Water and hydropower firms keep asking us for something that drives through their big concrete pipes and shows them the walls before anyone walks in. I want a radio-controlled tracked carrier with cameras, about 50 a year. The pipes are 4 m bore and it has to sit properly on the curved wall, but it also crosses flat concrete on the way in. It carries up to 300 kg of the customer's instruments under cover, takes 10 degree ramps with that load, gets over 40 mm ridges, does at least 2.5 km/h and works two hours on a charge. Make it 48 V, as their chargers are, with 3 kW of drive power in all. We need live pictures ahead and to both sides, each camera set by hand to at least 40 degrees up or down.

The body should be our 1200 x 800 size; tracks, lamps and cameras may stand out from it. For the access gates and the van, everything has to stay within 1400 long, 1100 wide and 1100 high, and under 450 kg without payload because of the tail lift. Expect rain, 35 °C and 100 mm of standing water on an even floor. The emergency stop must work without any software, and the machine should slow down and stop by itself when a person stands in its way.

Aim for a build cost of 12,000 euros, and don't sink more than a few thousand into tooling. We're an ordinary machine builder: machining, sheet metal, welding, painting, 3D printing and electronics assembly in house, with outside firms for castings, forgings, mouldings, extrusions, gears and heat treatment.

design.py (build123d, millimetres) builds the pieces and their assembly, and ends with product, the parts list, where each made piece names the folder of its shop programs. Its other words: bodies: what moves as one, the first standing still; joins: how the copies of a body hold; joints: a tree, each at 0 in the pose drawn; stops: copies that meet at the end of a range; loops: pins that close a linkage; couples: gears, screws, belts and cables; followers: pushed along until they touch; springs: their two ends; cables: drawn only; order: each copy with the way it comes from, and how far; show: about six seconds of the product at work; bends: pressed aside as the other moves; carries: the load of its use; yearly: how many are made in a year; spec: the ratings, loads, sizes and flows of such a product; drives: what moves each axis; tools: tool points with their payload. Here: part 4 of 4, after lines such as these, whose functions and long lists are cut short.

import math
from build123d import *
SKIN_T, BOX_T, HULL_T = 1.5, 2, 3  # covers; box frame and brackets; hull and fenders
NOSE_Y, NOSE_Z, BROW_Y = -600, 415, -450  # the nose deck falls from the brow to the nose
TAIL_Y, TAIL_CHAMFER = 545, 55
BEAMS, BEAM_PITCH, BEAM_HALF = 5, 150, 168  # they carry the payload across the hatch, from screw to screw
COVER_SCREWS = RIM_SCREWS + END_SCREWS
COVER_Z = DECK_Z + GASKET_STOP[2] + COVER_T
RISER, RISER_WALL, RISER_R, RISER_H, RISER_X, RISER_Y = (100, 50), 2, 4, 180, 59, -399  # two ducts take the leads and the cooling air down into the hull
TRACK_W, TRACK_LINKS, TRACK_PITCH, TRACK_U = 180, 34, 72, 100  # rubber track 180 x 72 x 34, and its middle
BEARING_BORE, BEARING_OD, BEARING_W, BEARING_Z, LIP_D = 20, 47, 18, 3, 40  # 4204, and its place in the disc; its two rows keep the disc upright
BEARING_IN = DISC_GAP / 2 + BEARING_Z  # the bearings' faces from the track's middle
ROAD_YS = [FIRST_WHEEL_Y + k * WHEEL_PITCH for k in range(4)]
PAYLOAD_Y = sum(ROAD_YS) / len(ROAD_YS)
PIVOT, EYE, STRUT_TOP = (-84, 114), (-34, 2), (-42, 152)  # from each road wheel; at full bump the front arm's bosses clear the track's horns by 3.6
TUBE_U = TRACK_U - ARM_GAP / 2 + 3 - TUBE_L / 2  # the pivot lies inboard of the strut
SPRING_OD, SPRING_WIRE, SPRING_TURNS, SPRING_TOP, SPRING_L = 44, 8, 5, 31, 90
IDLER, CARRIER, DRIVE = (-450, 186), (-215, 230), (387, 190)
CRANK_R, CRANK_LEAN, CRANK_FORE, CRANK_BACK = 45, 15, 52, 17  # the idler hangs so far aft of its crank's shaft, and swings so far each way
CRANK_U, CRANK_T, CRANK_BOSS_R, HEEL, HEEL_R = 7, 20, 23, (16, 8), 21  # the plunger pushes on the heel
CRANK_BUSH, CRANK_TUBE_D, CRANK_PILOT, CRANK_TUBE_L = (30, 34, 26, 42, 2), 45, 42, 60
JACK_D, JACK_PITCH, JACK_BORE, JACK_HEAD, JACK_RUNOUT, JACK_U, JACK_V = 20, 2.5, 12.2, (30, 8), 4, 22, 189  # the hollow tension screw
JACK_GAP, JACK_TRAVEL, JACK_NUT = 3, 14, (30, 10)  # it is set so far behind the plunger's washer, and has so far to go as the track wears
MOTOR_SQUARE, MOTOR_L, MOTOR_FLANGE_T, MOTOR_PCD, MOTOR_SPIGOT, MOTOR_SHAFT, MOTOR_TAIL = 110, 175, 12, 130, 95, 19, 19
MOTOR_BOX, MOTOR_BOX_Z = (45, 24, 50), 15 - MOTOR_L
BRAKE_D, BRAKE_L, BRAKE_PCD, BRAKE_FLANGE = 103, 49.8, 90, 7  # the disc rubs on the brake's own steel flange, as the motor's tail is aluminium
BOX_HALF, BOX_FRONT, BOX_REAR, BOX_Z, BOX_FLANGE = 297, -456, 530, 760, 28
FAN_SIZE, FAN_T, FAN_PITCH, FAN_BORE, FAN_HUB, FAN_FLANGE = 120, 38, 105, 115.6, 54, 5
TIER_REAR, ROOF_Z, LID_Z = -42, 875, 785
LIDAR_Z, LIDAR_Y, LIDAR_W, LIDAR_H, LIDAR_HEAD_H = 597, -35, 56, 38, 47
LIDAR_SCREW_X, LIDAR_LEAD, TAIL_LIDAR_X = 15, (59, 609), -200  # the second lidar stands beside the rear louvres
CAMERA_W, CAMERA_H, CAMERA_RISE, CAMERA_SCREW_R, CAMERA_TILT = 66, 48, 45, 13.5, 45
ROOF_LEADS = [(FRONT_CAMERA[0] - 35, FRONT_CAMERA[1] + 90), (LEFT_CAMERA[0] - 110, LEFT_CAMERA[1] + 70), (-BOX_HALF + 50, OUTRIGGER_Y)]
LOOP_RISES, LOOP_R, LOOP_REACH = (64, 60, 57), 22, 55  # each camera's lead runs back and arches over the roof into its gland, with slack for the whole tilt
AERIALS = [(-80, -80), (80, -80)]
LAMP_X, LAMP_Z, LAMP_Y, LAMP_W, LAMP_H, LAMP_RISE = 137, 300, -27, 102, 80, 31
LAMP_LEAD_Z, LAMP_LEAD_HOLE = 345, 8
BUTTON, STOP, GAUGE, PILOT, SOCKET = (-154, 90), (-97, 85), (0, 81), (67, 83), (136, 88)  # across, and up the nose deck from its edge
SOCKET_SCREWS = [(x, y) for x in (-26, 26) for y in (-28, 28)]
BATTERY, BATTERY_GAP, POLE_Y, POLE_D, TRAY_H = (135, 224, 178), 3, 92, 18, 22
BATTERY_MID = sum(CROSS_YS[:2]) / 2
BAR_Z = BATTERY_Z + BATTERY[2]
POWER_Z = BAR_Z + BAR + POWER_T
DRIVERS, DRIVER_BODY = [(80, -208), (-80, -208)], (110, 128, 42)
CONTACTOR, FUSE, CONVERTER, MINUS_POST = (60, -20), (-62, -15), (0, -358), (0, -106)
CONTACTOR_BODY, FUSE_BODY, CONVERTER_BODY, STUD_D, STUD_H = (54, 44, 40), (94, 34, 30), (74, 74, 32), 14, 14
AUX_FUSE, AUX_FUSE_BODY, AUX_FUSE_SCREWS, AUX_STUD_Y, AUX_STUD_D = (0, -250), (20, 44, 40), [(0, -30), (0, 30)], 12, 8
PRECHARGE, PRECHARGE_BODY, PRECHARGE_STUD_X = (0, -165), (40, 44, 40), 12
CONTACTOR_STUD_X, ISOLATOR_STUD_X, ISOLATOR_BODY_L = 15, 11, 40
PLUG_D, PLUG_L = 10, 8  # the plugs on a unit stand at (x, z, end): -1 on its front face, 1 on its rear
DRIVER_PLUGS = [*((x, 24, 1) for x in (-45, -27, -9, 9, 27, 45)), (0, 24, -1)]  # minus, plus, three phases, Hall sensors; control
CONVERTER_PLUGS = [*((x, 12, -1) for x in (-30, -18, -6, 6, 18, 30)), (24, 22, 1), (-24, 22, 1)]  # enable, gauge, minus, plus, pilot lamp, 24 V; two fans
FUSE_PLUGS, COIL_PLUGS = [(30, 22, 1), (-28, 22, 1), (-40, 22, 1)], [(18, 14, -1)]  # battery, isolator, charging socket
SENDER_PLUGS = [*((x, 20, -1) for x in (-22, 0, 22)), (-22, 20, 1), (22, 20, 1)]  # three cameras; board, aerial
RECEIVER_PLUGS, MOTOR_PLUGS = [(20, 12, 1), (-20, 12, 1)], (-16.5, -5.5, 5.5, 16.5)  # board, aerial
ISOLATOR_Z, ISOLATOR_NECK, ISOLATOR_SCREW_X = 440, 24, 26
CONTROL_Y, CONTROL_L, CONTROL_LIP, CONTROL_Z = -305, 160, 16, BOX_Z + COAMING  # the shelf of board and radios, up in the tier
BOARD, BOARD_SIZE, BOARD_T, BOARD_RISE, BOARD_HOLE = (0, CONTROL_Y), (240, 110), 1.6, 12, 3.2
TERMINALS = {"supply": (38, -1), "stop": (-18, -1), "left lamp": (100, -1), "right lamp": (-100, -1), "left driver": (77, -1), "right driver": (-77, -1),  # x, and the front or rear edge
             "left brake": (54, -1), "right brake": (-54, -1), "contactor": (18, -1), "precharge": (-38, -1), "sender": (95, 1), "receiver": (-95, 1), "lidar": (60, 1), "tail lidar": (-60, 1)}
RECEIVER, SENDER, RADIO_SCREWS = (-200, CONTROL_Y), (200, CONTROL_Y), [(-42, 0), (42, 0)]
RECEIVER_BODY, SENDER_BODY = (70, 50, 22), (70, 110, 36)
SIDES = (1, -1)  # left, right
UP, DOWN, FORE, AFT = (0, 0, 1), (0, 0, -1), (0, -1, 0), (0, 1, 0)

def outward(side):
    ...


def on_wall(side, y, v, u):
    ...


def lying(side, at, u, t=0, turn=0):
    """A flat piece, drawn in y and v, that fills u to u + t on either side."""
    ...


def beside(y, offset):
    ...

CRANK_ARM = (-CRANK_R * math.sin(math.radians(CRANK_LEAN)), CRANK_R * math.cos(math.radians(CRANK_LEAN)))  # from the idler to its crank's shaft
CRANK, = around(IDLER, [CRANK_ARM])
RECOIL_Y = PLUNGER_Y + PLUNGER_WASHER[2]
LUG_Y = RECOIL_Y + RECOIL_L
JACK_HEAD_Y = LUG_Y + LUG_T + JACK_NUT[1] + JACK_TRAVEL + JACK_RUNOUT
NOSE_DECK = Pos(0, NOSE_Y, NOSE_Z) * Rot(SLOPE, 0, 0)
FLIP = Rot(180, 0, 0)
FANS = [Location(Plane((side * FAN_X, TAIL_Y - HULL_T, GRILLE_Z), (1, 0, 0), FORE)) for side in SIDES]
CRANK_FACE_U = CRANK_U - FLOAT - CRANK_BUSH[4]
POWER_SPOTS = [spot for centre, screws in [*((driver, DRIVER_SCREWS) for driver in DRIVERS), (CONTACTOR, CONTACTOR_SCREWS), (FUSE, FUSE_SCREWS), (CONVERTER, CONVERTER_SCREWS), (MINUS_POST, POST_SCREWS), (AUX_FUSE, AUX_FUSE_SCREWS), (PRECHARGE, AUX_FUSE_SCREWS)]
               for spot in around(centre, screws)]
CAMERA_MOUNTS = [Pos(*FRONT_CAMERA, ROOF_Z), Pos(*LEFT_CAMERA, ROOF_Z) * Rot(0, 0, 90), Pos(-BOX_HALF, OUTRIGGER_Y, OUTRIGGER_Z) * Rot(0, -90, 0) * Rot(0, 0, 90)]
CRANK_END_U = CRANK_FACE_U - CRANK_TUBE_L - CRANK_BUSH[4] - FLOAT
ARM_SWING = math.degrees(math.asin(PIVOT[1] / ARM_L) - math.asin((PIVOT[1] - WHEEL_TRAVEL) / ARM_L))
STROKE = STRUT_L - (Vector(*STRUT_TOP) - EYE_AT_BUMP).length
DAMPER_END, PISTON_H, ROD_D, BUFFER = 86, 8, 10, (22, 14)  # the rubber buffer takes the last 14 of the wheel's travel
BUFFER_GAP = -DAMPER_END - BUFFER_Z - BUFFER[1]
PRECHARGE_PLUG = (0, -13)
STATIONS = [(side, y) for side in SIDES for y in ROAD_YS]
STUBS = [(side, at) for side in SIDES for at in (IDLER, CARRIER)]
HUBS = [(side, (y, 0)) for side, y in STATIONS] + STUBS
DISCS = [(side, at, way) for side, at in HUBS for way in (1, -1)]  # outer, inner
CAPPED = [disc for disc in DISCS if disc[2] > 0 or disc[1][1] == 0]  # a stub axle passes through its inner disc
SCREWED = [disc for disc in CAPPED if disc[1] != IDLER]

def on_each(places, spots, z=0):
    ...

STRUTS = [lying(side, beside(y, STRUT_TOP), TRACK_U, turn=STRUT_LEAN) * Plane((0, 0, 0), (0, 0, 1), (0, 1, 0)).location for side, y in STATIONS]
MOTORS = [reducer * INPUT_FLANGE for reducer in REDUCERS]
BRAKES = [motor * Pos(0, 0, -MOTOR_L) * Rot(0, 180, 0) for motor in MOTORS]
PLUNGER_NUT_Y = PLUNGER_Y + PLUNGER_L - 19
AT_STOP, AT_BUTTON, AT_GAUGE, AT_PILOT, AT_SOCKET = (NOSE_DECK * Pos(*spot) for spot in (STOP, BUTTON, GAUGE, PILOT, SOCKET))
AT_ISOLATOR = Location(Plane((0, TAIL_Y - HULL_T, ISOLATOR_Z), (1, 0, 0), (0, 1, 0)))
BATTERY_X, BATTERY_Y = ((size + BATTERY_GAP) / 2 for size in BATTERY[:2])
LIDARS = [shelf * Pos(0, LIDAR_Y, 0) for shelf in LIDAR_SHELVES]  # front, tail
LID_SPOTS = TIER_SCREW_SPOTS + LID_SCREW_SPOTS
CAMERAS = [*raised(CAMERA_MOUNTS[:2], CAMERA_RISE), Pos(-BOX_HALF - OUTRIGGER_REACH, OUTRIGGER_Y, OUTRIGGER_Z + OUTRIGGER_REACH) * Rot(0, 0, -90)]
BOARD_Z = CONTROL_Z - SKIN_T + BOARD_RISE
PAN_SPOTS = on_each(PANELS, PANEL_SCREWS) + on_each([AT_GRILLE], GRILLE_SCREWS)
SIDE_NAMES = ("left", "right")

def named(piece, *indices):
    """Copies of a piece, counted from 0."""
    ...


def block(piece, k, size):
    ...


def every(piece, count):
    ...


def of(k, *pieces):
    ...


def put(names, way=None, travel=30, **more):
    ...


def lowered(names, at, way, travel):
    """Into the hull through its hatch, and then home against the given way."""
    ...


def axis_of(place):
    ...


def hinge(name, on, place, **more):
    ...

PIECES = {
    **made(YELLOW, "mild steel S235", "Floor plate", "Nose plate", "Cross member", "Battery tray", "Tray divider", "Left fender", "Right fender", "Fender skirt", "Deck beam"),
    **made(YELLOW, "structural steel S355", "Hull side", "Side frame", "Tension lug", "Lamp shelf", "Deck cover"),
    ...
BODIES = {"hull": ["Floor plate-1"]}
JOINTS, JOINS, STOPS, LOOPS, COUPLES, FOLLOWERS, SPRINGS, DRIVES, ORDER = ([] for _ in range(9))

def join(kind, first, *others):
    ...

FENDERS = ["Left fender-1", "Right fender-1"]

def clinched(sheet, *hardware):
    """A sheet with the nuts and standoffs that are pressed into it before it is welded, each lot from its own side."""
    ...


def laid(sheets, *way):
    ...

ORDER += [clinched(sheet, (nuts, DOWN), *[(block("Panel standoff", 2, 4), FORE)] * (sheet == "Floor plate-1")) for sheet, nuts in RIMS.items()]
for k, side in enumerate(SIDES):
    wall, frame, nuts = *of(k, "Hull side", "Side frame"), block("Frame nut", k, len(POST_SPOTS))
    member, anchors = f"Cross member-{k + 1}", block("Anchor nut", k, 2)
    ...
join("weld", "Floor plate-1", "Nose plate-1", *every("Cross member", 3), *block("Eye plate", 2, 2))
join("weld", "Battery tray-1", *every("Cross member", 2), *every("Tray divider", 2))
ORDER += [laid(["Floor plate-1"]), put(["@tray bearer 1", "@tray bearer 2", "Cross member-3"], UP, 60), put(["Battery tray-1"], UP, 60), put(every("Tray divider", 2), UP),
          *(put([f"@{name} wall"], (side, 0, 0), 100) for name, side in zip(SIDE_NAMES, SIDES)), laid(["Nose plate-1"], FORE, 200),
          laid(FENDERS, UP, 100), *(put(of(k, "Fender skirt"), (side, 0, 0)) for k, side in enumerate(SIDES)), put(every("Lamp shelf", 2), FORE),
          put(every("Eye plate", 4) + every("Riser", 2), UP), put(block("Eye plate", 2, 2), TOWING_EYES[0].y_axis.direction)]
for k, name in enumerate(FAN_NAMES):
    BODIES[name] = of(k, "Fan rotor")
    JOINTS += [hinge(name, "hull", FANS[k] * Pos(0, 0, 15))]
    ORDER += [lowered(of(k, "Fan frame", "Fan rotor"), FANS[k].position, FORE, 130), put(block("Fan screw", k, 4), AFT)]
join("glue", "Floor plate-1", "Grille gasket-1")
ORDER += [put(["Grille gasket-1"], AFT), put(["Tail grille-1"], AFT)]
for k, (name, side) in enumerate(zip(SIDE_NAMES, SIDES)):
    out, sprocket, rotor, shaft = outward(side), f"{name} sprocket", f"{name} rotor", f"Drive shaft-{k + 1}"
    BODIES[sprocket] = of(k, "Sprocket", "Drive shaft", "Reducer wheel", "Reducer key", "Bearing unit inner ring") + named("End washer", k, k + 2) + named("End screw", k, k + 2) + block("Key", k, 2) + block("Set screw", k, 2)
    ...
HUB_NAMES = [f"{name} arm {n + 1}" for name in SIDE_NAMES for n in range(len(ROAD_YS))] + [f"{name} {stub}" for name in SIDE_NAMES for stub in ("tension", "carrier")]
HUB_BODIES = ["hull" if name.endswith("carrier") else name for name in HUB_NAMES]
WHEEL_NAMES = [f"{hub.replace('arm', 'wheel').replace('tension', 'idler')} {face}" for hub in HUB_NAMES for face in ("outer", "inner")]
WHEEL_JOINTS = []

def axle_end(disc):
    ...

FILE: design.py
for k, disc in enumerate(DISCS):
    side, at, way = disc
    name, carrier, out, s = WHEEL_NAMES[k], HUB_BODIES[k // 2], outward(side) * way, SIDES.index(side)
    BODIES[name] = of(k, "Wheel disc", "Bearing outer ring", "Circlip")
    BODIES.setdefault(carrier, []).extend(of(k, "Bearing inner ring"))
    join("press", f"Wheel disc-{k + 1}", *of(k, "Bearing outer ring"))
    join("snap", f"Wheel disc-{k + 1}", *of(k, "Circlip"))
    if disc in CAPPED:
        BODIES[name] += of(CAPPED.index(disc), "Hub cap")
        join("snap", f"Wheel disc-{k + 1}", *of(CAPPED.index(disc), "Hub cap"))
        BODIES[carrier] += axle_end(disc)
    WHEEL_JOINTS += [hinge(name, carrier, lying(side, at, TRACK_U + way * (BEARING_IN + BEARING_W / 2)))]
    COUPLES += [{"follows": name, "drive": f"{SIDE_NAMES[s]} sprocket", "between": [f"Wheel disc-{k + 1}", f"Sprocket-{s + 1}"], "belt": f"Track-{s + 1}"}]
    ORDER += [{"group": name, "steps": [put(of(k, "Wheel disc")), put(of(k, "Bearing outer ring", "Bearing inner ring"), out), put(of(k, "Circlip"), out, 15)]}]


def close_hub(k):
    """Washer, screw and cap on the end of disc k's axle."""
    side, _, way = DISCS[k]
    return [put([name], outward(side) * way) for name in axle_end(DISCS[k]) + of(CAPPED.index(DISCS[k]), "Hub cap")]


# ---------------------------------------------------------------- idlers and carrier rollers
# Each idler hangs on a crank, which a spring pushes forward by a plunger: 39 of travel take up 68 of the slack that the road wheels leave as they rise
# (4 with the payload, 52 with all on their buffers, 70 with those squeezed; the teeth need 42 to jump). In reverse the track pulls the plunger back onto the tension screw.
# To set it, from outside and with the robot empty: turn the screw by a tommy bar up to the plunger's washer, back it off by a turn and a fifth, and lock it.
def crank_angle(travel):
    """How far the crank has swung when the plunger stands so far forward."""
    heel = Vector(*HEEL) - Vector(*CRANK_ARM)
    return round(math.degrees(math.asin(heel.X / heel.length) - math.asin((heel.X - travel) / heel.length)), 2)


CRANK_STOP, WORN = crank_angle(-JACK_GAP), JACK_TRAVEL - JACK_GAP
PLUNGER_STROKE = PLUNGER_NUT_Y - JACK_HEAD_Y - JACK_HEAD[1]
JACK_RANGE = [360 * travel / JACK_PITCH for travel in (WORN - PLUNGER_STROKE, JACK_TRAVEL)]
for j, (side, at) in enumerate(STUBS):
    k, s, out = len(STATIONS) + j, SIDES.index(side), outward(side)
    axle = of(s, "Idler axle" if at == IDLER else "Carrier axle")
    BODIES[HUB_BODIES[k]] += axle + of(j, "Stub sleeve")
    if at == IDLER:
        swing, jack, plunger = HUB_NAMES[k], f"{SIDE_NAMES[s]} tension screw", f"{SIDE_NAMES[s]} plunger"
        screw, spacer, plate, crank, shaft, spring, rod, seat, nut = of(s, "Tension screw", "Idler spacer", "Tension plate", "Idler crank", "Crank shaft", "Tension spring", "Plunger", "Plunger washer", "Plunger nut")
        on_line = lambda y: tuple(on_wall(side, y, JACK_V, JACK_U))
        BODIES[swing] += [crank, shaft, spacer] + of(s + 4, "End washer", "End screw")
        BODIES[jack], BODIES[plunger] = [screw], [rod, seat, nut]
        join("weld", crank, shaft)
        join("press", crank, *axle)
        join("press", f"Crank tube-{s + 1}", *named("Crank bush", s, s + 2))
        JOINTS += [hinge(swing, "hull", lying(side, CRANK, CRANK_FACE_U - CRANK_TUBE_L / 2) * FLIP, range=[CRANK_STOP, CRANK_FORE], holds_by="load"),
                   {"name": plunger, "type": "slide", "on": "hull", "moves": plunger, "at": on_line(LUG_Y), "axis": FORE, "range": [-JACK_GAP, PLUNGER_STROKE]},
                   {"name": jack, "type": "screw", "on": "hull", "moves": jack, "at": on_line(LUG_Y), "axis": FORE, "pitch": JACK_PITCH, "range": JACK_RANGE,
                    "after": {swing: crank_angle(WORN)}}]  # as the track wears, the idler stands further forward
        FOLLOWERS += [{"joint": plunger, "between": [rod, crank], "toward": 1}]
        SPRINGS += [{"copy": spring, "from": ["hull", on_line(LUG_Y)], "to": [plunger, on_line(RECOIL_Y)]}]
        STOPS += [{"joint": plunger, "at": -JACK_GAP, "between": [seat, screw]}, {"joint": swing, "at": CRANK_STOP, "between": [crank, rod]},
                  {"joint": swing, "at": CRANK_FORE, "between": [*axle, plate]}]
        ORDER += [put(of(s, "Crank bush"), out), lowered(of(s + 2, "Crank bush"), on_wall(side, *CRANK, CRANK_END_U), -out, 80), put([plate], out), put(block("Plate screw", s, 2), out),
                  {"group": jack, "steps": [put([screw]), put(of(s, "Tension locknut"), FORE, 130)]}, put([f"@{jack}"], AFT, 130), put([spring], FORE, 100),
                  {"group": plunger, "steps": [put([rod]), put([seat], AFT, 210)]}, put([f"@{plunger}"], FORE, 210), put([nut], AFT),
                  {"group": swing, "steps": [put([crank]), put([shaft], -out), put(axle, -out, 170)]}, put([f"@{swing}"], out, 110),
                  *(lowered(of(s + 4, piece), on_wall(side, *CRANK, CRANK_END_U), -out, 80) for piece in ("End washer", "End screw")), put([spacer], out, 150)]
    else:
        ORDER += [put(axle, out, 70)]
    ORDER += [put([f"@{WHEEL_NAMES[2 * k + 1]}"], out, 140), put(of(j, "Stub sleeve"), out, 110), put([f"@{WHEEL_NAMES[2 * k]}"], out), *close_hub(2 * k)]

# ---------------------------------------------------------------- arms and struts
# A wheel leaves its top stop at 640 N, carries 750 N with the payload and meets its buffer at 1850 N. With 3300 N on one wheel, the strut's post bends at 256 MPa.
for k, (side, y) in enumerate(STATIONS):
    arm, out, place = HUB_NAMES[k], outward(side), STRUTS[k]
    plates = of(k % len(ROAD_YS), "Arm cheek" if side > 0 else "Right arm cheek") + of(k, "Arm plate")
    strut, rod = arm.replace("arm", "strut"), arm.replace("arm", "rod")
    BODIES[arm] += plates + block("Pivot bush", k, 2) + block("Eye spacer", k, 2) + of(k, "Pivot tube", "Axle sleeve", "Wheel axle", "Strut sleeve", "Strut bolt")
    BODIES[strut], BODIES[rod] = of(k, "Strut body"), of(k, "Strut rod", "Strut buffer")
    join("weld", f"Axle sleeve-{k + 1}", *plates)
    join("weld", f"Pivot tube-{k + 1}", plates[1])
    join("press", f"Pivot tube-{k + 1}", *block("Pivot bush", k, 2))
    JOINTS += [hinge(arm, "hull", lying(side, beside(y, PIVOT), TUBE_U), range=[0, round(ARM_SWING, 1)], holds_by="load"), hinge(strut, "hull", lying(side, beside(y, STRUT_TOP), TRACK_U)),
               {"name": rod, "type": "slide", "on": strut, "moves": rod, "at": tuple((place * Pos(0, 0, -DAMPER_END)).position), "axis": tuple(axis_of(place)), "range": [0, round(STROKE, 1)]}]
    eye = lying(side, beside(y, EYE), TRACK_U)
    LOOPS += [{"between": [rod, arm], "at": tuple(eye.position), "axis": tuple(axis_of(eye))}]
    STOPS += [{"joint": arm, "at": 0, "between": of(k, "Strut rod", "Strut body")}, {"joint": rod, "at": BUFFER_GAP, "between": of(k, "Strut buffer", "Strut body")}]
    SPRINGS += [{"copy": f"Strut spring-{k + 1}", "from": [strut, tuple((place * Pos(0, 0, -SPRING_TOP)).position)], "to": [rod, tuple((place * Pos(0, 0, -SPRING_TOP - SPRING_L)).position)]}]
    ORDER += [{"group": arm, "steps": [put(plates[1:]), put(of(k, "Pivot tube"), -out), put(of(k, "Axle sleeve"), out), put(plates[:1], out), put(named("Pivot bush", 2 * k), out), put(named("Pivot bush", 2 * k + 1), -out)]},
              {"group": strut, "steps": [put(of(k, "Strut body", "Strut rod", "Strut spring", "Strut buffer")), put(of(k, "Strut sleeve"), out, 50), put(named("Eye spacer", 2 * k), out), put(named("Eye spacer", 2 * k + 1), -out)]},
              {"group": f"{arm} set", "steps": [put([f"@{arm}"]), put([f"@{strut}"], axis_of(place), 120), put(of(k, "Strut bolt"), out, 80), put(of(k, "Wheel axle"), out, 120),
                                                put([f"@{WHEEL_NAMES[2 * k]}"], out), put([f"@{WHEEL_NAMES[2 * k + 1]}"], -out), *close_hub(2 * k), *close_hub(2 * k + 1)]},
              put(of(k, "Pivot post", "Strut post"), out, 70), put([f"@{arm} set"], out, 170),
              put(of(k, "Pivot washer") + of(len(SCREWED) + k, "Axle washer"), out), put(of(k, "Pivot screw") + of(len(SCREWED) + k, "Axle screw"), out)]
JOINTS += WHEEL_JOINTS
ORDER += [put(of(k, "Track"), in_place="wound") for k in range(2)]  # levered over sprocket and idler, with the tension screw backed off

# ---------------------------------------------------------------- nose fittings and electrics
SLOPE_OUT = axis_of(NOSE_DECK)
BODIES["stop button"] = ["Stop head-1"]
JOINTS += [{"name": "stop button", "type": "slide", "on": "hull", "moves": "stop button", "at": tuple(AT_STOP.position), "axis": tuple(-SLOPE_OUT), "range": [0, 5]}]
join("snap", "Nose plate-1", "Battery gauge-1")
join("glue", "Battery gauge-1", "Gauge glass-1")  # as sold
for k in range(2):
    join("glue", *of(k, "Lamp housing", "Lamp reflector", "Lamp lens"))  # sealed in, as sold
join("weld", "Deck cover-1", *every("Deck beam", BEAMS))  # stitched
ORDER += [put(every("Lamp grommet", 2), FORE, 10), put(every("Lamp pad", 2), UP), put(every("Lamp washer", 2), UP), put(every("Lamp stirrup", 2), UP), put(every("Lamp bolt", 2), UP), put(every("Lamp nut", 2), DOWN, 20),
          *(put(of(k, "Lamp housing", "Lamp reflector", "Lamp lens"), UP, 40) for k in range(2)), put(every("Lamp screw", 2), (1, 0, 0), 45), put(every("Lamp screw nut", 2), (-1, 0, 0), 15),
          put(["Stop body-1", "Stop head-1"], SLOPE_OUT), put(["Power button-1", "Pilot lamp-1"], SLOPE_OUT, 40), put(["Battery gauge-1", "Gauge glass-1"], SLOPE_OUT), put(["Charging socket-1", "Socket cap-1"], SLOPE_OUT, 40),
          *(lowered([name], place.position, -SLOPE_OUT, 70) for name, place in (("Stop nut-1", AT_STOP), ("Power button nut-1", AT_BUTTON), ("Pilot lamp nut-1", AT_PILOT), ("Stop contacts-1", AT_STOP))),
          put(every("Socket screw", 4), SLOPE_OUT), *(lowered(of(k, "Socket nut"), place.position, -SLOPE_OUT, 70) for k, place in enumerate(on_each([AT_SOCKET], SOCKET_SCREWS))),
          lowered(["Isolator-1"], AT_ISOLATOR.position, FORE, 100), put(every("Isolator screw", 2), AFT),
          put(every("Tie rod", 4), UP, 350), put(block("Battery", 0, 2), path=[(0, 0, 30), (0, 100, 0), (0, 0, 320)]), put(block("Battery", 1, 2), UP, 350), put(every("Clamp bar", 2), UP, 160),
          {"group": "power shelf", "steps": [put(["Power shelf-1"]), put(every("Motor driver", 2) + ["Contactor-1", "Fuse holder-1", "Auxiliary fuse-1", "Precharge relay-1", "Converter-1", "Minus post-1"], UP), put(every("Unit screw", len(POWER_SPOTS)), UP)]},
          put(["@power shelf"], path=[(0, 0, 25), (0, 80, 0), (0, 0, 120)]), put(every("Tie nut", 4), UP, 120), put(["Deck gasket-1"], UP), put(every("Gasket stop", len(COVER_SCREWS)), UP),
          {"group": "deck", "steps": [put(["Deck cover-1"]), put(every("Deck beam", BEAMS), DOWN)]},
          put(["@deck"], UP, 50), put(every("Cover screw", len(COVER_SCREWS)), UP)]

# ---------------------------------------------------------------- box and lid: corners and the seam between tier and cover TIG welded tight, lugs and ribs spot welded
for k in range(2):
    join("weld", f"Box side-{k + 1}", "Box front-1", "Box rear-1", "Control shelf-1", *named("Lid lug", k, k + 2))
    join("glue", *of(k, "Box side", "Panel gasket"))
    ORDER += [clinched(f"Box side-{k + 1}", (block("Panel standoff", k, 4), (-SIDES[k], 0, 0)))]
join("weld", "Box rear-1", *named("Lid lug", 4, 5))
join("weld", "Rear cover-1", "Upper tier-1", *every("Cover rib", 2))
join("press", "Upper tier-1", *named("Clinch nut", *range(4, 10)))
ORDER += [clinched("Box front-1", (every("Clinch nut", 4), AFT)), clinched("Box rear-1", (named("Clinch nut", *range(10, 14)), FORE)), clinched("Control shelf-1", (every("Board standoff", 6) + every("Radio nut", 4), DOWN)),
          *(clinched(f"Lid lug-{k + 1}", (of(k, "Lug nut"), -axis_of(spot))) for k, spot in enumerate(LID_SPOTS))]
CAMERA_NAMES, BRACKETS = ("front camera", "left camera", "right camera"), ["Camera bracket-1", "Camera bracket-2", "Outrigger bracket-1"]
ROOF = [put(["Upper tier-1"]), *(put(block("Clinch nut", 2 + k, 2), -axis_of(mount), 10) for k, mount in enumerate(CAMERA_MOUNTS)), put(["Rear cover-1"], AFT), put(every("Cover rib", 2), DOWN),
        put(every("Gland body", 3), UP, 10), put(every("Gland nut", 3), DOWN, 10), put(every("Aerial", 2), UP), put(every("Aerial nut", 2), DOWN, 15)]
for k, (name, place) in enumerate(zip(CAMERA_NAMES, CAMERAS)):
    across, mount = place.x_axis.direction, axis_of(CAMERA_MOUNTS[k])
    BODIES[name] = of(k, "Camera case", "Camera window") + block("Camera washer", k, 6) + block("Camera screw", k, 6)
    JOINTS += [{**hinge(name, "hull", place), "axis": tuple(across), "range": [-CAMERA_TILT, CAMERA_TILT], "holds_by": [f"Camera screw-{6 * k + 1}", BRACKETS[k]]}]
    ROOF += [put([BRACKETS[k]], mount), put(block("Bracket screw", 2 + k, 2), mount), put(of(k, "Camera case", "Camera window"), UP, 60),
             *(put(block(piece, 2 * k + n, 3), across * side) for n, side in enumerate(SIDES) for piece in ("Camera washer", "Camera screw"))]


def panel_screws(spots):
    return [put(of(k, piece), axis_of(spot)) for k, spot in enumerate(spots) for piece in ("Panel washer", "Panel screw")]


ORDER += [{"group": "box", "steps": [laid(["Box front-1"]), laid(["Box side-1"], (1, 0, 0), 50), laid(["Box side-2"], (-1, 0, 0), 50), laid(["Box rear-1"], AFT, 50), laid(every("Lid lug", 6) + ["Control shelf-1"], UP)]},
          put(["@box"], UP, 200), put(every("Foot screw", 6), UP), put(["Lidar grommet-1"], FORE, 10), put(["Lidar grommet-2"], AFT, 10),
          put(["Control board-1", "Receiver-1", "Video sender-1"], UP), put(every("Board screw", 6) + every("Radio screw", 4), UP),
          {"group": "lidar", "steps": [put(["Lidar shelf-1"]), put(["Lidar base-1", "Lidar head-1", "Lidar display-1"], UP), put(every("Lidar screw", 2), DOWN)]},
          put(["@lidar"], FORE), put(every("Bracket screw", 4), FORE),
          {"group": "tail lidar", "steps": [put(["Lidar shelf-2"]), put(of(1, "Lidar base", "Lidar head", "Lidar display"), UP), put(block("Lidar screw", 1, 2), DOWN)]},
          put(["@tail lidar"], AFT), put(named("Bracket screw", *range(10, 14)), AFT), {"group": "lid", "steps": ROOF}, put(["@lid"], UP, 60),
          *(put(of(k, "Panel gasket"), (side, 0, 0)) for k, side in enumerate(SIDES)), put(["Left panel-1"], (1, 0, 0.15)), put(["Right panel-1"], (-1, 0, 0.15)),
          *panel_screws(PAN_SPOTS + LID_SPOTS)]


RED, DARK, GREY = "red rubber", "black rubber", "grey rubber"
HEAVY, FEED, PHASE, CORD_D, WIRE, COAX = 8, 6.5, 5, 5, 3.5, 3  # 16, 10 and 6 mm2; sheathed cord; 2.5 mm2; aerial lead


def cable(d, finish, *corners, start=None):
    """A cable on the hull along the given corners, each rounded as far as its legs allow, up to five diameters. start: its end on another body."""
    points = [Vector(corner) for corner in corners]
    legs = [b - a for a, b in zip(points, points[1:])]
    halves = [0, *(math.tan(math.radians(a.get_angle(b) / 2)) for a, b in zip(legs, legs[1:])), 0]
    room = [0.98 * leg.length / max(a + b, 0.01) for leg, a, b in zip(legs, halves, halves[1:])]
    setbacks = [0, *(half * min(5 * d, a, b) for half, a, b in zip(halves[1:], room, room[1:])), 0]
    through = []
    for point, leg, a, b in zip(points, legs, setbacks, setbacks[1:]):
        way = leg.normalized()
        spots = [a, leg.length - b] if leg.length - a - b > d else [leg.length if not b else (a + leg.length - b) / 2 * bool(a)]
        through += [["hull", tuple(point + way * spot), tuple(way)] for spot in spots]
    return {"d": d, "finish": finish, "through": [start, *through] if start else through}


def spot(place, x=0, y=0, z=0):
    return (place * Pos(x, y, z)).position


def lead(at, way, length):
    """A terminal, and the first corner out from it."""
    return [Vector(at), Vector(at) + Vector(way).normalized() * length]


def into(at, way, length):
    return lead(at, way, length)[::-1]


def stud(x, y, z, way, d=STUD_D):
    """The lug on an upright stud, and the way that its cable leaves."""
    return Vector(x, y, z) + Vector(way).normalized() * d / 2, way


def pole(side, row, way):
    """The four rows of battery poles count from the nose."""
    return stud(side * BATTERY_X, BATTERY_MID + (row // 2 * 2 - 1) * BATTERY_Y + (row % 2 * 2 - 1) * POLE_Y, BAR_Z + 8, way, POLE_D)


def terminal(name):
    x, end = TERMINALS[name]
    return (BOARD[0] + x, BOARD[1] + end * (BOARD_SIZE[1] / 2 - 4), BOARD_Z + BOARD_T + 4), (0, end, 0)


def plugs_of(centre, body, z, spots):
    return [((centre[0] + x, centre[1] + end * (body[1] / 2 + PLUG_L), z + up), (0, end, 0)) for x, up, end in spots]


LOW, MIDDLE, HIGH = POWER_Z + 24, POWER_Z + 48, POWER_Z + 72  # three lanes over the power shelf
TOP = HIGH + 6  # and one under the deck's beams
AT_DRIVERS = [plugs_of(centre, DRIVER_BODY, POWER_Z, [(side * x, z, end) for x, z, end in DRIVER_PLUGS]) for centre, side in zip(DRIVERS, SIDES)]
AT_CONVERTER, AT_FUSE = plugs_of(CONVERTER, CONVERTER_BODY, POWER_Z, CONVERTER_PLUGS), plugs_of(FUSE, FUSE_BODY, POWER_Z, FUSE_PLUGS)
AT_SENDER, AT_RECEIVER = plugs_of(SENDER, SENDER_BODY, CONTROL_Z, SENDER_PLUGS), plugs_of(RECEIVER, RECEIVER_BODY, CONTROL_Z, RECEIVER_PLUGS)
AT_COIL, = plugs_of(CONTACTOR, CONTACTOR_BODY, POWER_Z, COIL_PLUGS)

def down(name, z):
    """From a plug on the board's front edge, and down a riser to height z."""
    start, _ = terminal(name)
    return [start, (start[0], RISER_Y, start[2]), (start[0], RISER_Y, z)]


def contactor(side, way, z=MIDDLE):
    return stud(CONTACTOR[0] + side * CONTACTOR_STUD_X, CONTACTOR[1], z, way)


def auxiliary(end):
    return stud(AUX_FUSE[0], AUX_FUSE[1] + end * AUX_STUD_Y, MIDDLE, (0, end, 0), AUX_STUD_D)


def precharge(side, way):
    return stud(PRECHARGE[0] + side * PRECHARGE_STUD_X, PRECHARGE[1] + AUX_STUD_Y, MIDDLE, way, AUX_STUD_D)


def isolator(side):
    return (side * ISOLATOR_STUD_X, TAIL_Y - HULL_T - ISOLATOR_BODY_L - STUD_H, ISOLATOR_Z), FORE


def minus(way, z=LOW):
    return stud(*MINUS_POST, z, way)


def behind(place, depth, x=0):
    """The terminals of a unit on the nose deck."""
    return spot(place, x, 0, -depth), -SLOPE_OUT


# 48 V, 100 A: four 12 V batteries in series, fuse, isolator, contactor, two drivers (36 A rated, 72 A for seconds, each), and back by the minus post. 16 and 10 mm2.
#   The precharge relay bridges the contactor through 47 ohm (1.1 A) for a second before it closes, so it closes on charged drivers.
#   Each driver feeds its motor by three 6 mm2 phases, reads its Hall sensors and thermistor by one cord, and takes speed, direction and enable from the board by another.
#   The charging socket has its own 20 A fuse in the fuse block. Converter and gauge lie behind the isolator and a 10 A fuse, and the power button enables the converter.
# 24 V, 10 A: converter to pilot lamp, both fans (0.3 A each) and control board (5 A in all). The board switches both lamps (0.75 A each), feeds the sender, which feeds
#   three cameras (0.8 A), and feeds both lidars (0.13 A each), whose two zone outputs make the controller slow down and stop.
# 24 V behind the stop button's first contact: contactor coil (0.25 A), precharge coil (0.06 A) and both brakes (1 A each), each on its own output.
#   All four coils freewheel through one 20 V suppressor diode, so that they drop out fast.
# 24 V behind its second contact: both drivers' enable inputs. So the stop disables the drivers, drops the contactor and sets the brakes, all without software.
#   The controller reads the contactor's mirror contact by the coil's cord, and doesn't start if it has stuck.
# 5 V, 0.5 A: from the board's regulator to its controller and the receiver.
CABLES = [
    *(cable(HEAVY, RED, pole(side, 1, AFT)[0], pole(side, 2, FORE)[0]) for side in SIDES),
    cable(HEAVY, RED, pole(1, 0, (-1, 0, 0))[0], pole(-1, 0, (1, 0, 0))[0]),
    cable(HEAVY, RED, *lead(*pole(-1, 3, AFT), 35), *into(*AT_FUSE[0], 47)),
    cable(HEAVY, RED, *lead(*AT_FUSE[1], 90), (-ISOLATOR_STUD_X, 240, ISOLATOR_Z), isolator(-1)[0]),
    cable(HEAVY, RED, *lead(*isolator(1), 250), *into(*contactor(-1, AFT), 120)),
    cable(HEAVY, DARK, *lead(*pole(1, 3, AFT), 35), (MINUS_POST[0], 57, LOW), minus(AFT)[0]),
    cable(FEED, RED, *lead(*contactor(1, FORE, MIDDLE - 4), 30), *into(*AT_DRIVERS[0][1], 30)),
    cable(FEED, RED, *lead(*contactor(1, (-1, -1.4, 0), MIDDLE + 3), 30), (-53, -60, MIDDLE - 6), *into(*AT_DRIVERS[1][1], 25)),
    *(cable(FEED, DARK, minus((side, 0, 0))[0], *into(*ends[0], 26)) for side, ends in zip(SIDES, AT_DRIVERS)),
    cable(WIRE, RED, *lead(*contactor(-1, (-1, 0, 0)), 20), (-PRECHARGE_STUD_X, -85, MIDDLE + 12), *into(*precharge(-1, AFT), 25)),
    cable(WIRE, RED, *lead(*precharge(1, AFT), 22), (104, -108, MIDDLE + 6), (104, CONTACTOR[1], MIDDLE), contactor(1, (1, 0, 0))[0]),
    cable(WIRE, RED, *lead(*precharge(-1, FORE), 40), *into(*auxiliary(1), 16)),
    cable(WIRE, RED, *lead(*auxiliary(-1), 40), (6, -425, MIDDLE), *into(*AT_CONVERTER[3], 22)),
    cable(WIRE, DARK, *lead((*MINUS_POST, POWER_Z + 3 * STUD_H), UP, 18), (-9, -160, MIDDLE + 12), (-9, -300, MIDDLE + 12), (-6, -425, MIDDLE), *into(*AT_CONVERTER[2], 22)),
    cable(WIRE, RED, *lead(*behind(AT_SOCKET, 28, 7), 25), (156, -430, HIGH), (156, 44, TOP), (-102, 44, TOP), *into(*AT_FUSE[2], 34)),
    cable(WIRE, DARK, *lead(*behind(AT_SOCKET, 28, -7), 25), (150, -430, HIGH), (150, MINUS_POST[1], HIGH), (60, MINUS_POST[1], HIGH - 14), *into(*minus((1, 0, 0), LOW + 12), 25)),
    cable(CORD_D, GREY, *lead(*behind(AT_BUTTON, 34), 85), (-30, -452, POWER_Z - 4), *into(*AT_CONVERTER[0], 24)),
    cable(CORD_D, GREY, *lead(*behind(AT_GAUGE, 20), 40), *into(*AT_CONVERTER[1], 45)),
    cable(CORD_D, GREY, *lead(*behind(AT_PILOT, 22), 40), *into(*AT_CONVERTER[4], 45)),
    cable(6, DARK, *down("supply", HIGH + 10), (30, -436, MIDDLE + 6), *into(*AT_CONVERTER[5], 33)),
    cable(CORD_D, GREY, *down("stop", HIGH), (-70, -440, LOW + 10), (STOP[0], -455, LOW - 30), *into(*behind(AT_STOP, 47), 30)),
    cable(CORD_D, GREY, *down("contactor", TOP), (AT_COIL[0][0], -74, TOP), *into(*AT_COIL, 24)),
    cable(4, GREY, *down("precharge", TOP), *into((PRECHARGE[0] + PRECHARGE_PLUG[0], PRECHARGE[1] + PRECHARGE_PLUG[1], POWER_Z + PRECHARGE_BODY[2] + PLUG_L), UP, 30)),
    cable(4, GREY, *lead(*terminal("receiver"), 30), *into(*AT_RECEIVER[0], 48)),
    cable(CORD_D, GREY, *lead(*terminal("sender"), 42), *into(*AT_SENDER[3], 30)),
    *(cable(COAX, DARK, *lead(*plug, 70), (*aerial, ROOF_Z - 60), (*aerial, ROOF_Z - 12)) for plug, aerial in zip((AT_RECEIVER[1], AT_SENDER[4]), AERIALS)),
    cable(CORD_D, DARK, *lead(spot(LIDARS[0], LIDAR_W / 2, 10, LIDAR_LEAD[1] - LIDAR_Z), (1, 0, 0), LIDAR_LEAD[0] - LIDAR_W / 2), (LIDAR_LEAD[0], BOX_FRONT + 27, LIDAR_LEAD[1]),
          (LIDAR_LEAD[0], BOX_FRONT + 27, BOX_Z - 70), (135, -410, BOX_Z - 30), (135, -410, CONTROL_Z + 30), (135, -215, CONTROL_Z + 30), *into(*terminal("lidar"), 39)),
    cable(CORD_D, DARK, *lead(spot(LIDARS[1], LIDAR_W / 2, 10, LIDAR_LEAD[1] - LIDAR_Z), (-1, 0, 0), LIDAR_LEAD[0] - LIDAR_W / 2), (TAIL_LIDAR_X - LIDAR_LEAD[0], BOX_REAR - 27, LIDAR_LEAD[1]),
          (TAIL_LIDAR_X - LIDAR_LEAD[0], BOX_REAR - 27, BOX_Z - 25), (TAIL_LIDAR_X - LIDAR_LEAD[0], -190, BOX_Z - 25), (-60, -190, BOX_Z - 25), *into(*terminal("tail lidar"), 64)),
]
for k, (name, side) in enumerate(zip(SIDE_NAMES, SIDES)):
    box = sorted((spot(MOTORS[k], x, (MOTOR_SQUARE + MOTOR_BOX[1]) / 2, MOTOR_BOX_Z - PLUG_L) for x in MOTOR_PLUGS), key=lambda end: side * end.X)
    for start, end, finish in zip(AT_DRIVERS[k][2:], box, ("yellow rubber", "green rubber", "blue rubber", GREY)):
        CABLES += [cable(PHASE, finish, *lead(*start, 14), (end.X, -60, LOW), (end.X, 30, LOW), *into(end, FORE, 30))]
    lamp = (side * LAMP_X, NOSE_Y + LAMP_Y + 18, LAMP_LEAD_Z)
    fan = spot(FANS[k], 0, FAN_SIZE / 2, FAN_T / 2)
    CABLES += [cable(CORD_D, GREY, *down(f"{name} driver", LOW), *into(*AT_DRIVERS[k][-1], 30)),
               cable(CORD_D, DARK, *down(f"{name} lamp", LOW - 10), (side * LAMP_X, -450, LAMP_LEAD_Z + 5), *into(lamp, AFT, 80)),
               cable(CORD_D, GREY, *down(f"{name} brake", HIGH - 1), (side * 54, 20, HIGH - 1), (side * 12, 84, HIGH - 1), (side * 12, 84, spot(BRAKES[k]).Z - 25), spot(BRAKES[k], 0, 0, 25) - outward(side) * BRAKE_D / 2),
               cable(4, DARK, *lead(*AT_CONVERTER[6 + k], 16), (side * 28, -275, HIGH - 8), (side * 28, 0, HIGH - 8), (fan.X, 120, HIGH - 8), (fan.X, fan.Y, HIGH - 8), fan)]
for name, place, (x, y), rise, plug, lane in zip(CAMERA_NAMES, CAMERAS, ROOF_LEADS, LOOP_RISES, (AT_SENDER[n] for n in (0, 2, 1)), (52, 40, 40)):
    end, arch, knee = into(*plug, 20 + lane / 2), Vector(x, y, ROOF_Z + rise), spot(place, 0, LOOP_REACH)
    toward = Vector(x - knee.X, y - knee.Y).normalized()
    CABLES += [cable(CORD_D, DARK, arch - toward * LOOP_R, arch, (x, y, ROOF_Z - lane), (end[0].X, end[0].Y, ROOF_Z - lane), *end, start=[name, tuple(spot(place, 0, 26)), tuple(place.y_axis.direction)])]

TRACKS, ARMS = [f"{name} sprocket" for name in SIDE_NAMES], HUB_NAMES[:len(STATIONS)]
SHOW = [{"light": True, "move": dict.fromkeys(CAMERA_NAMES, 25), "seconds": 0.6}, {"move": dict.fromkeys(TRACKS, 360), "seconds": 1, "steady": True},
        *({"move": {**dict.fromkeys(TRACKS, 540 + 180 * n), **{arm: 25 * (k % 4 == n) for k, arm in enumerate(ARMS)}}, "seconds": 0.5, "steady": True} for n in range(5)),
        {"move": {**dict(zip(TRACKS, (1800, 720))), **dict.fromkeys(CAMERA_NAMES, -25)}, "seconds": 1.8}]

product = {
    "name": "Tracked camera robot",
    "yearly": 50,
    "pieces": PIECES, "bodies": BODIES, "joins": JOINS, "joints": JOINTS, "stops": STOPS, "loops": LOOPS, "couples": COUPLES, "followers": FOLLOWERS, "springs": SPRINGS, "drives": DRIVES,
    "bends": [[f"Track-{s + 1}", f"Wheel disc-{2 * HUBS.index((side, IDLER)) + n + 1}"] for s, side in enumerate(SIDES) for n in range(2)],  # the idlers push the tracks forward
    "cables": CABLES, "order": ORDER, "show": SHOW,
    "tools": [{"on": "Deck cover-1", "at": [0, PAYLOAD_Y, COVER_Z], "payload_kg": 300}],
    "carries": [{"on": ["Deck cover-1", *FENDERS], "newtons": 2950}],
    "spec": {"size": [1247, None, 945], "grams": 330000, "volts": 48, "watts": 3000},
}
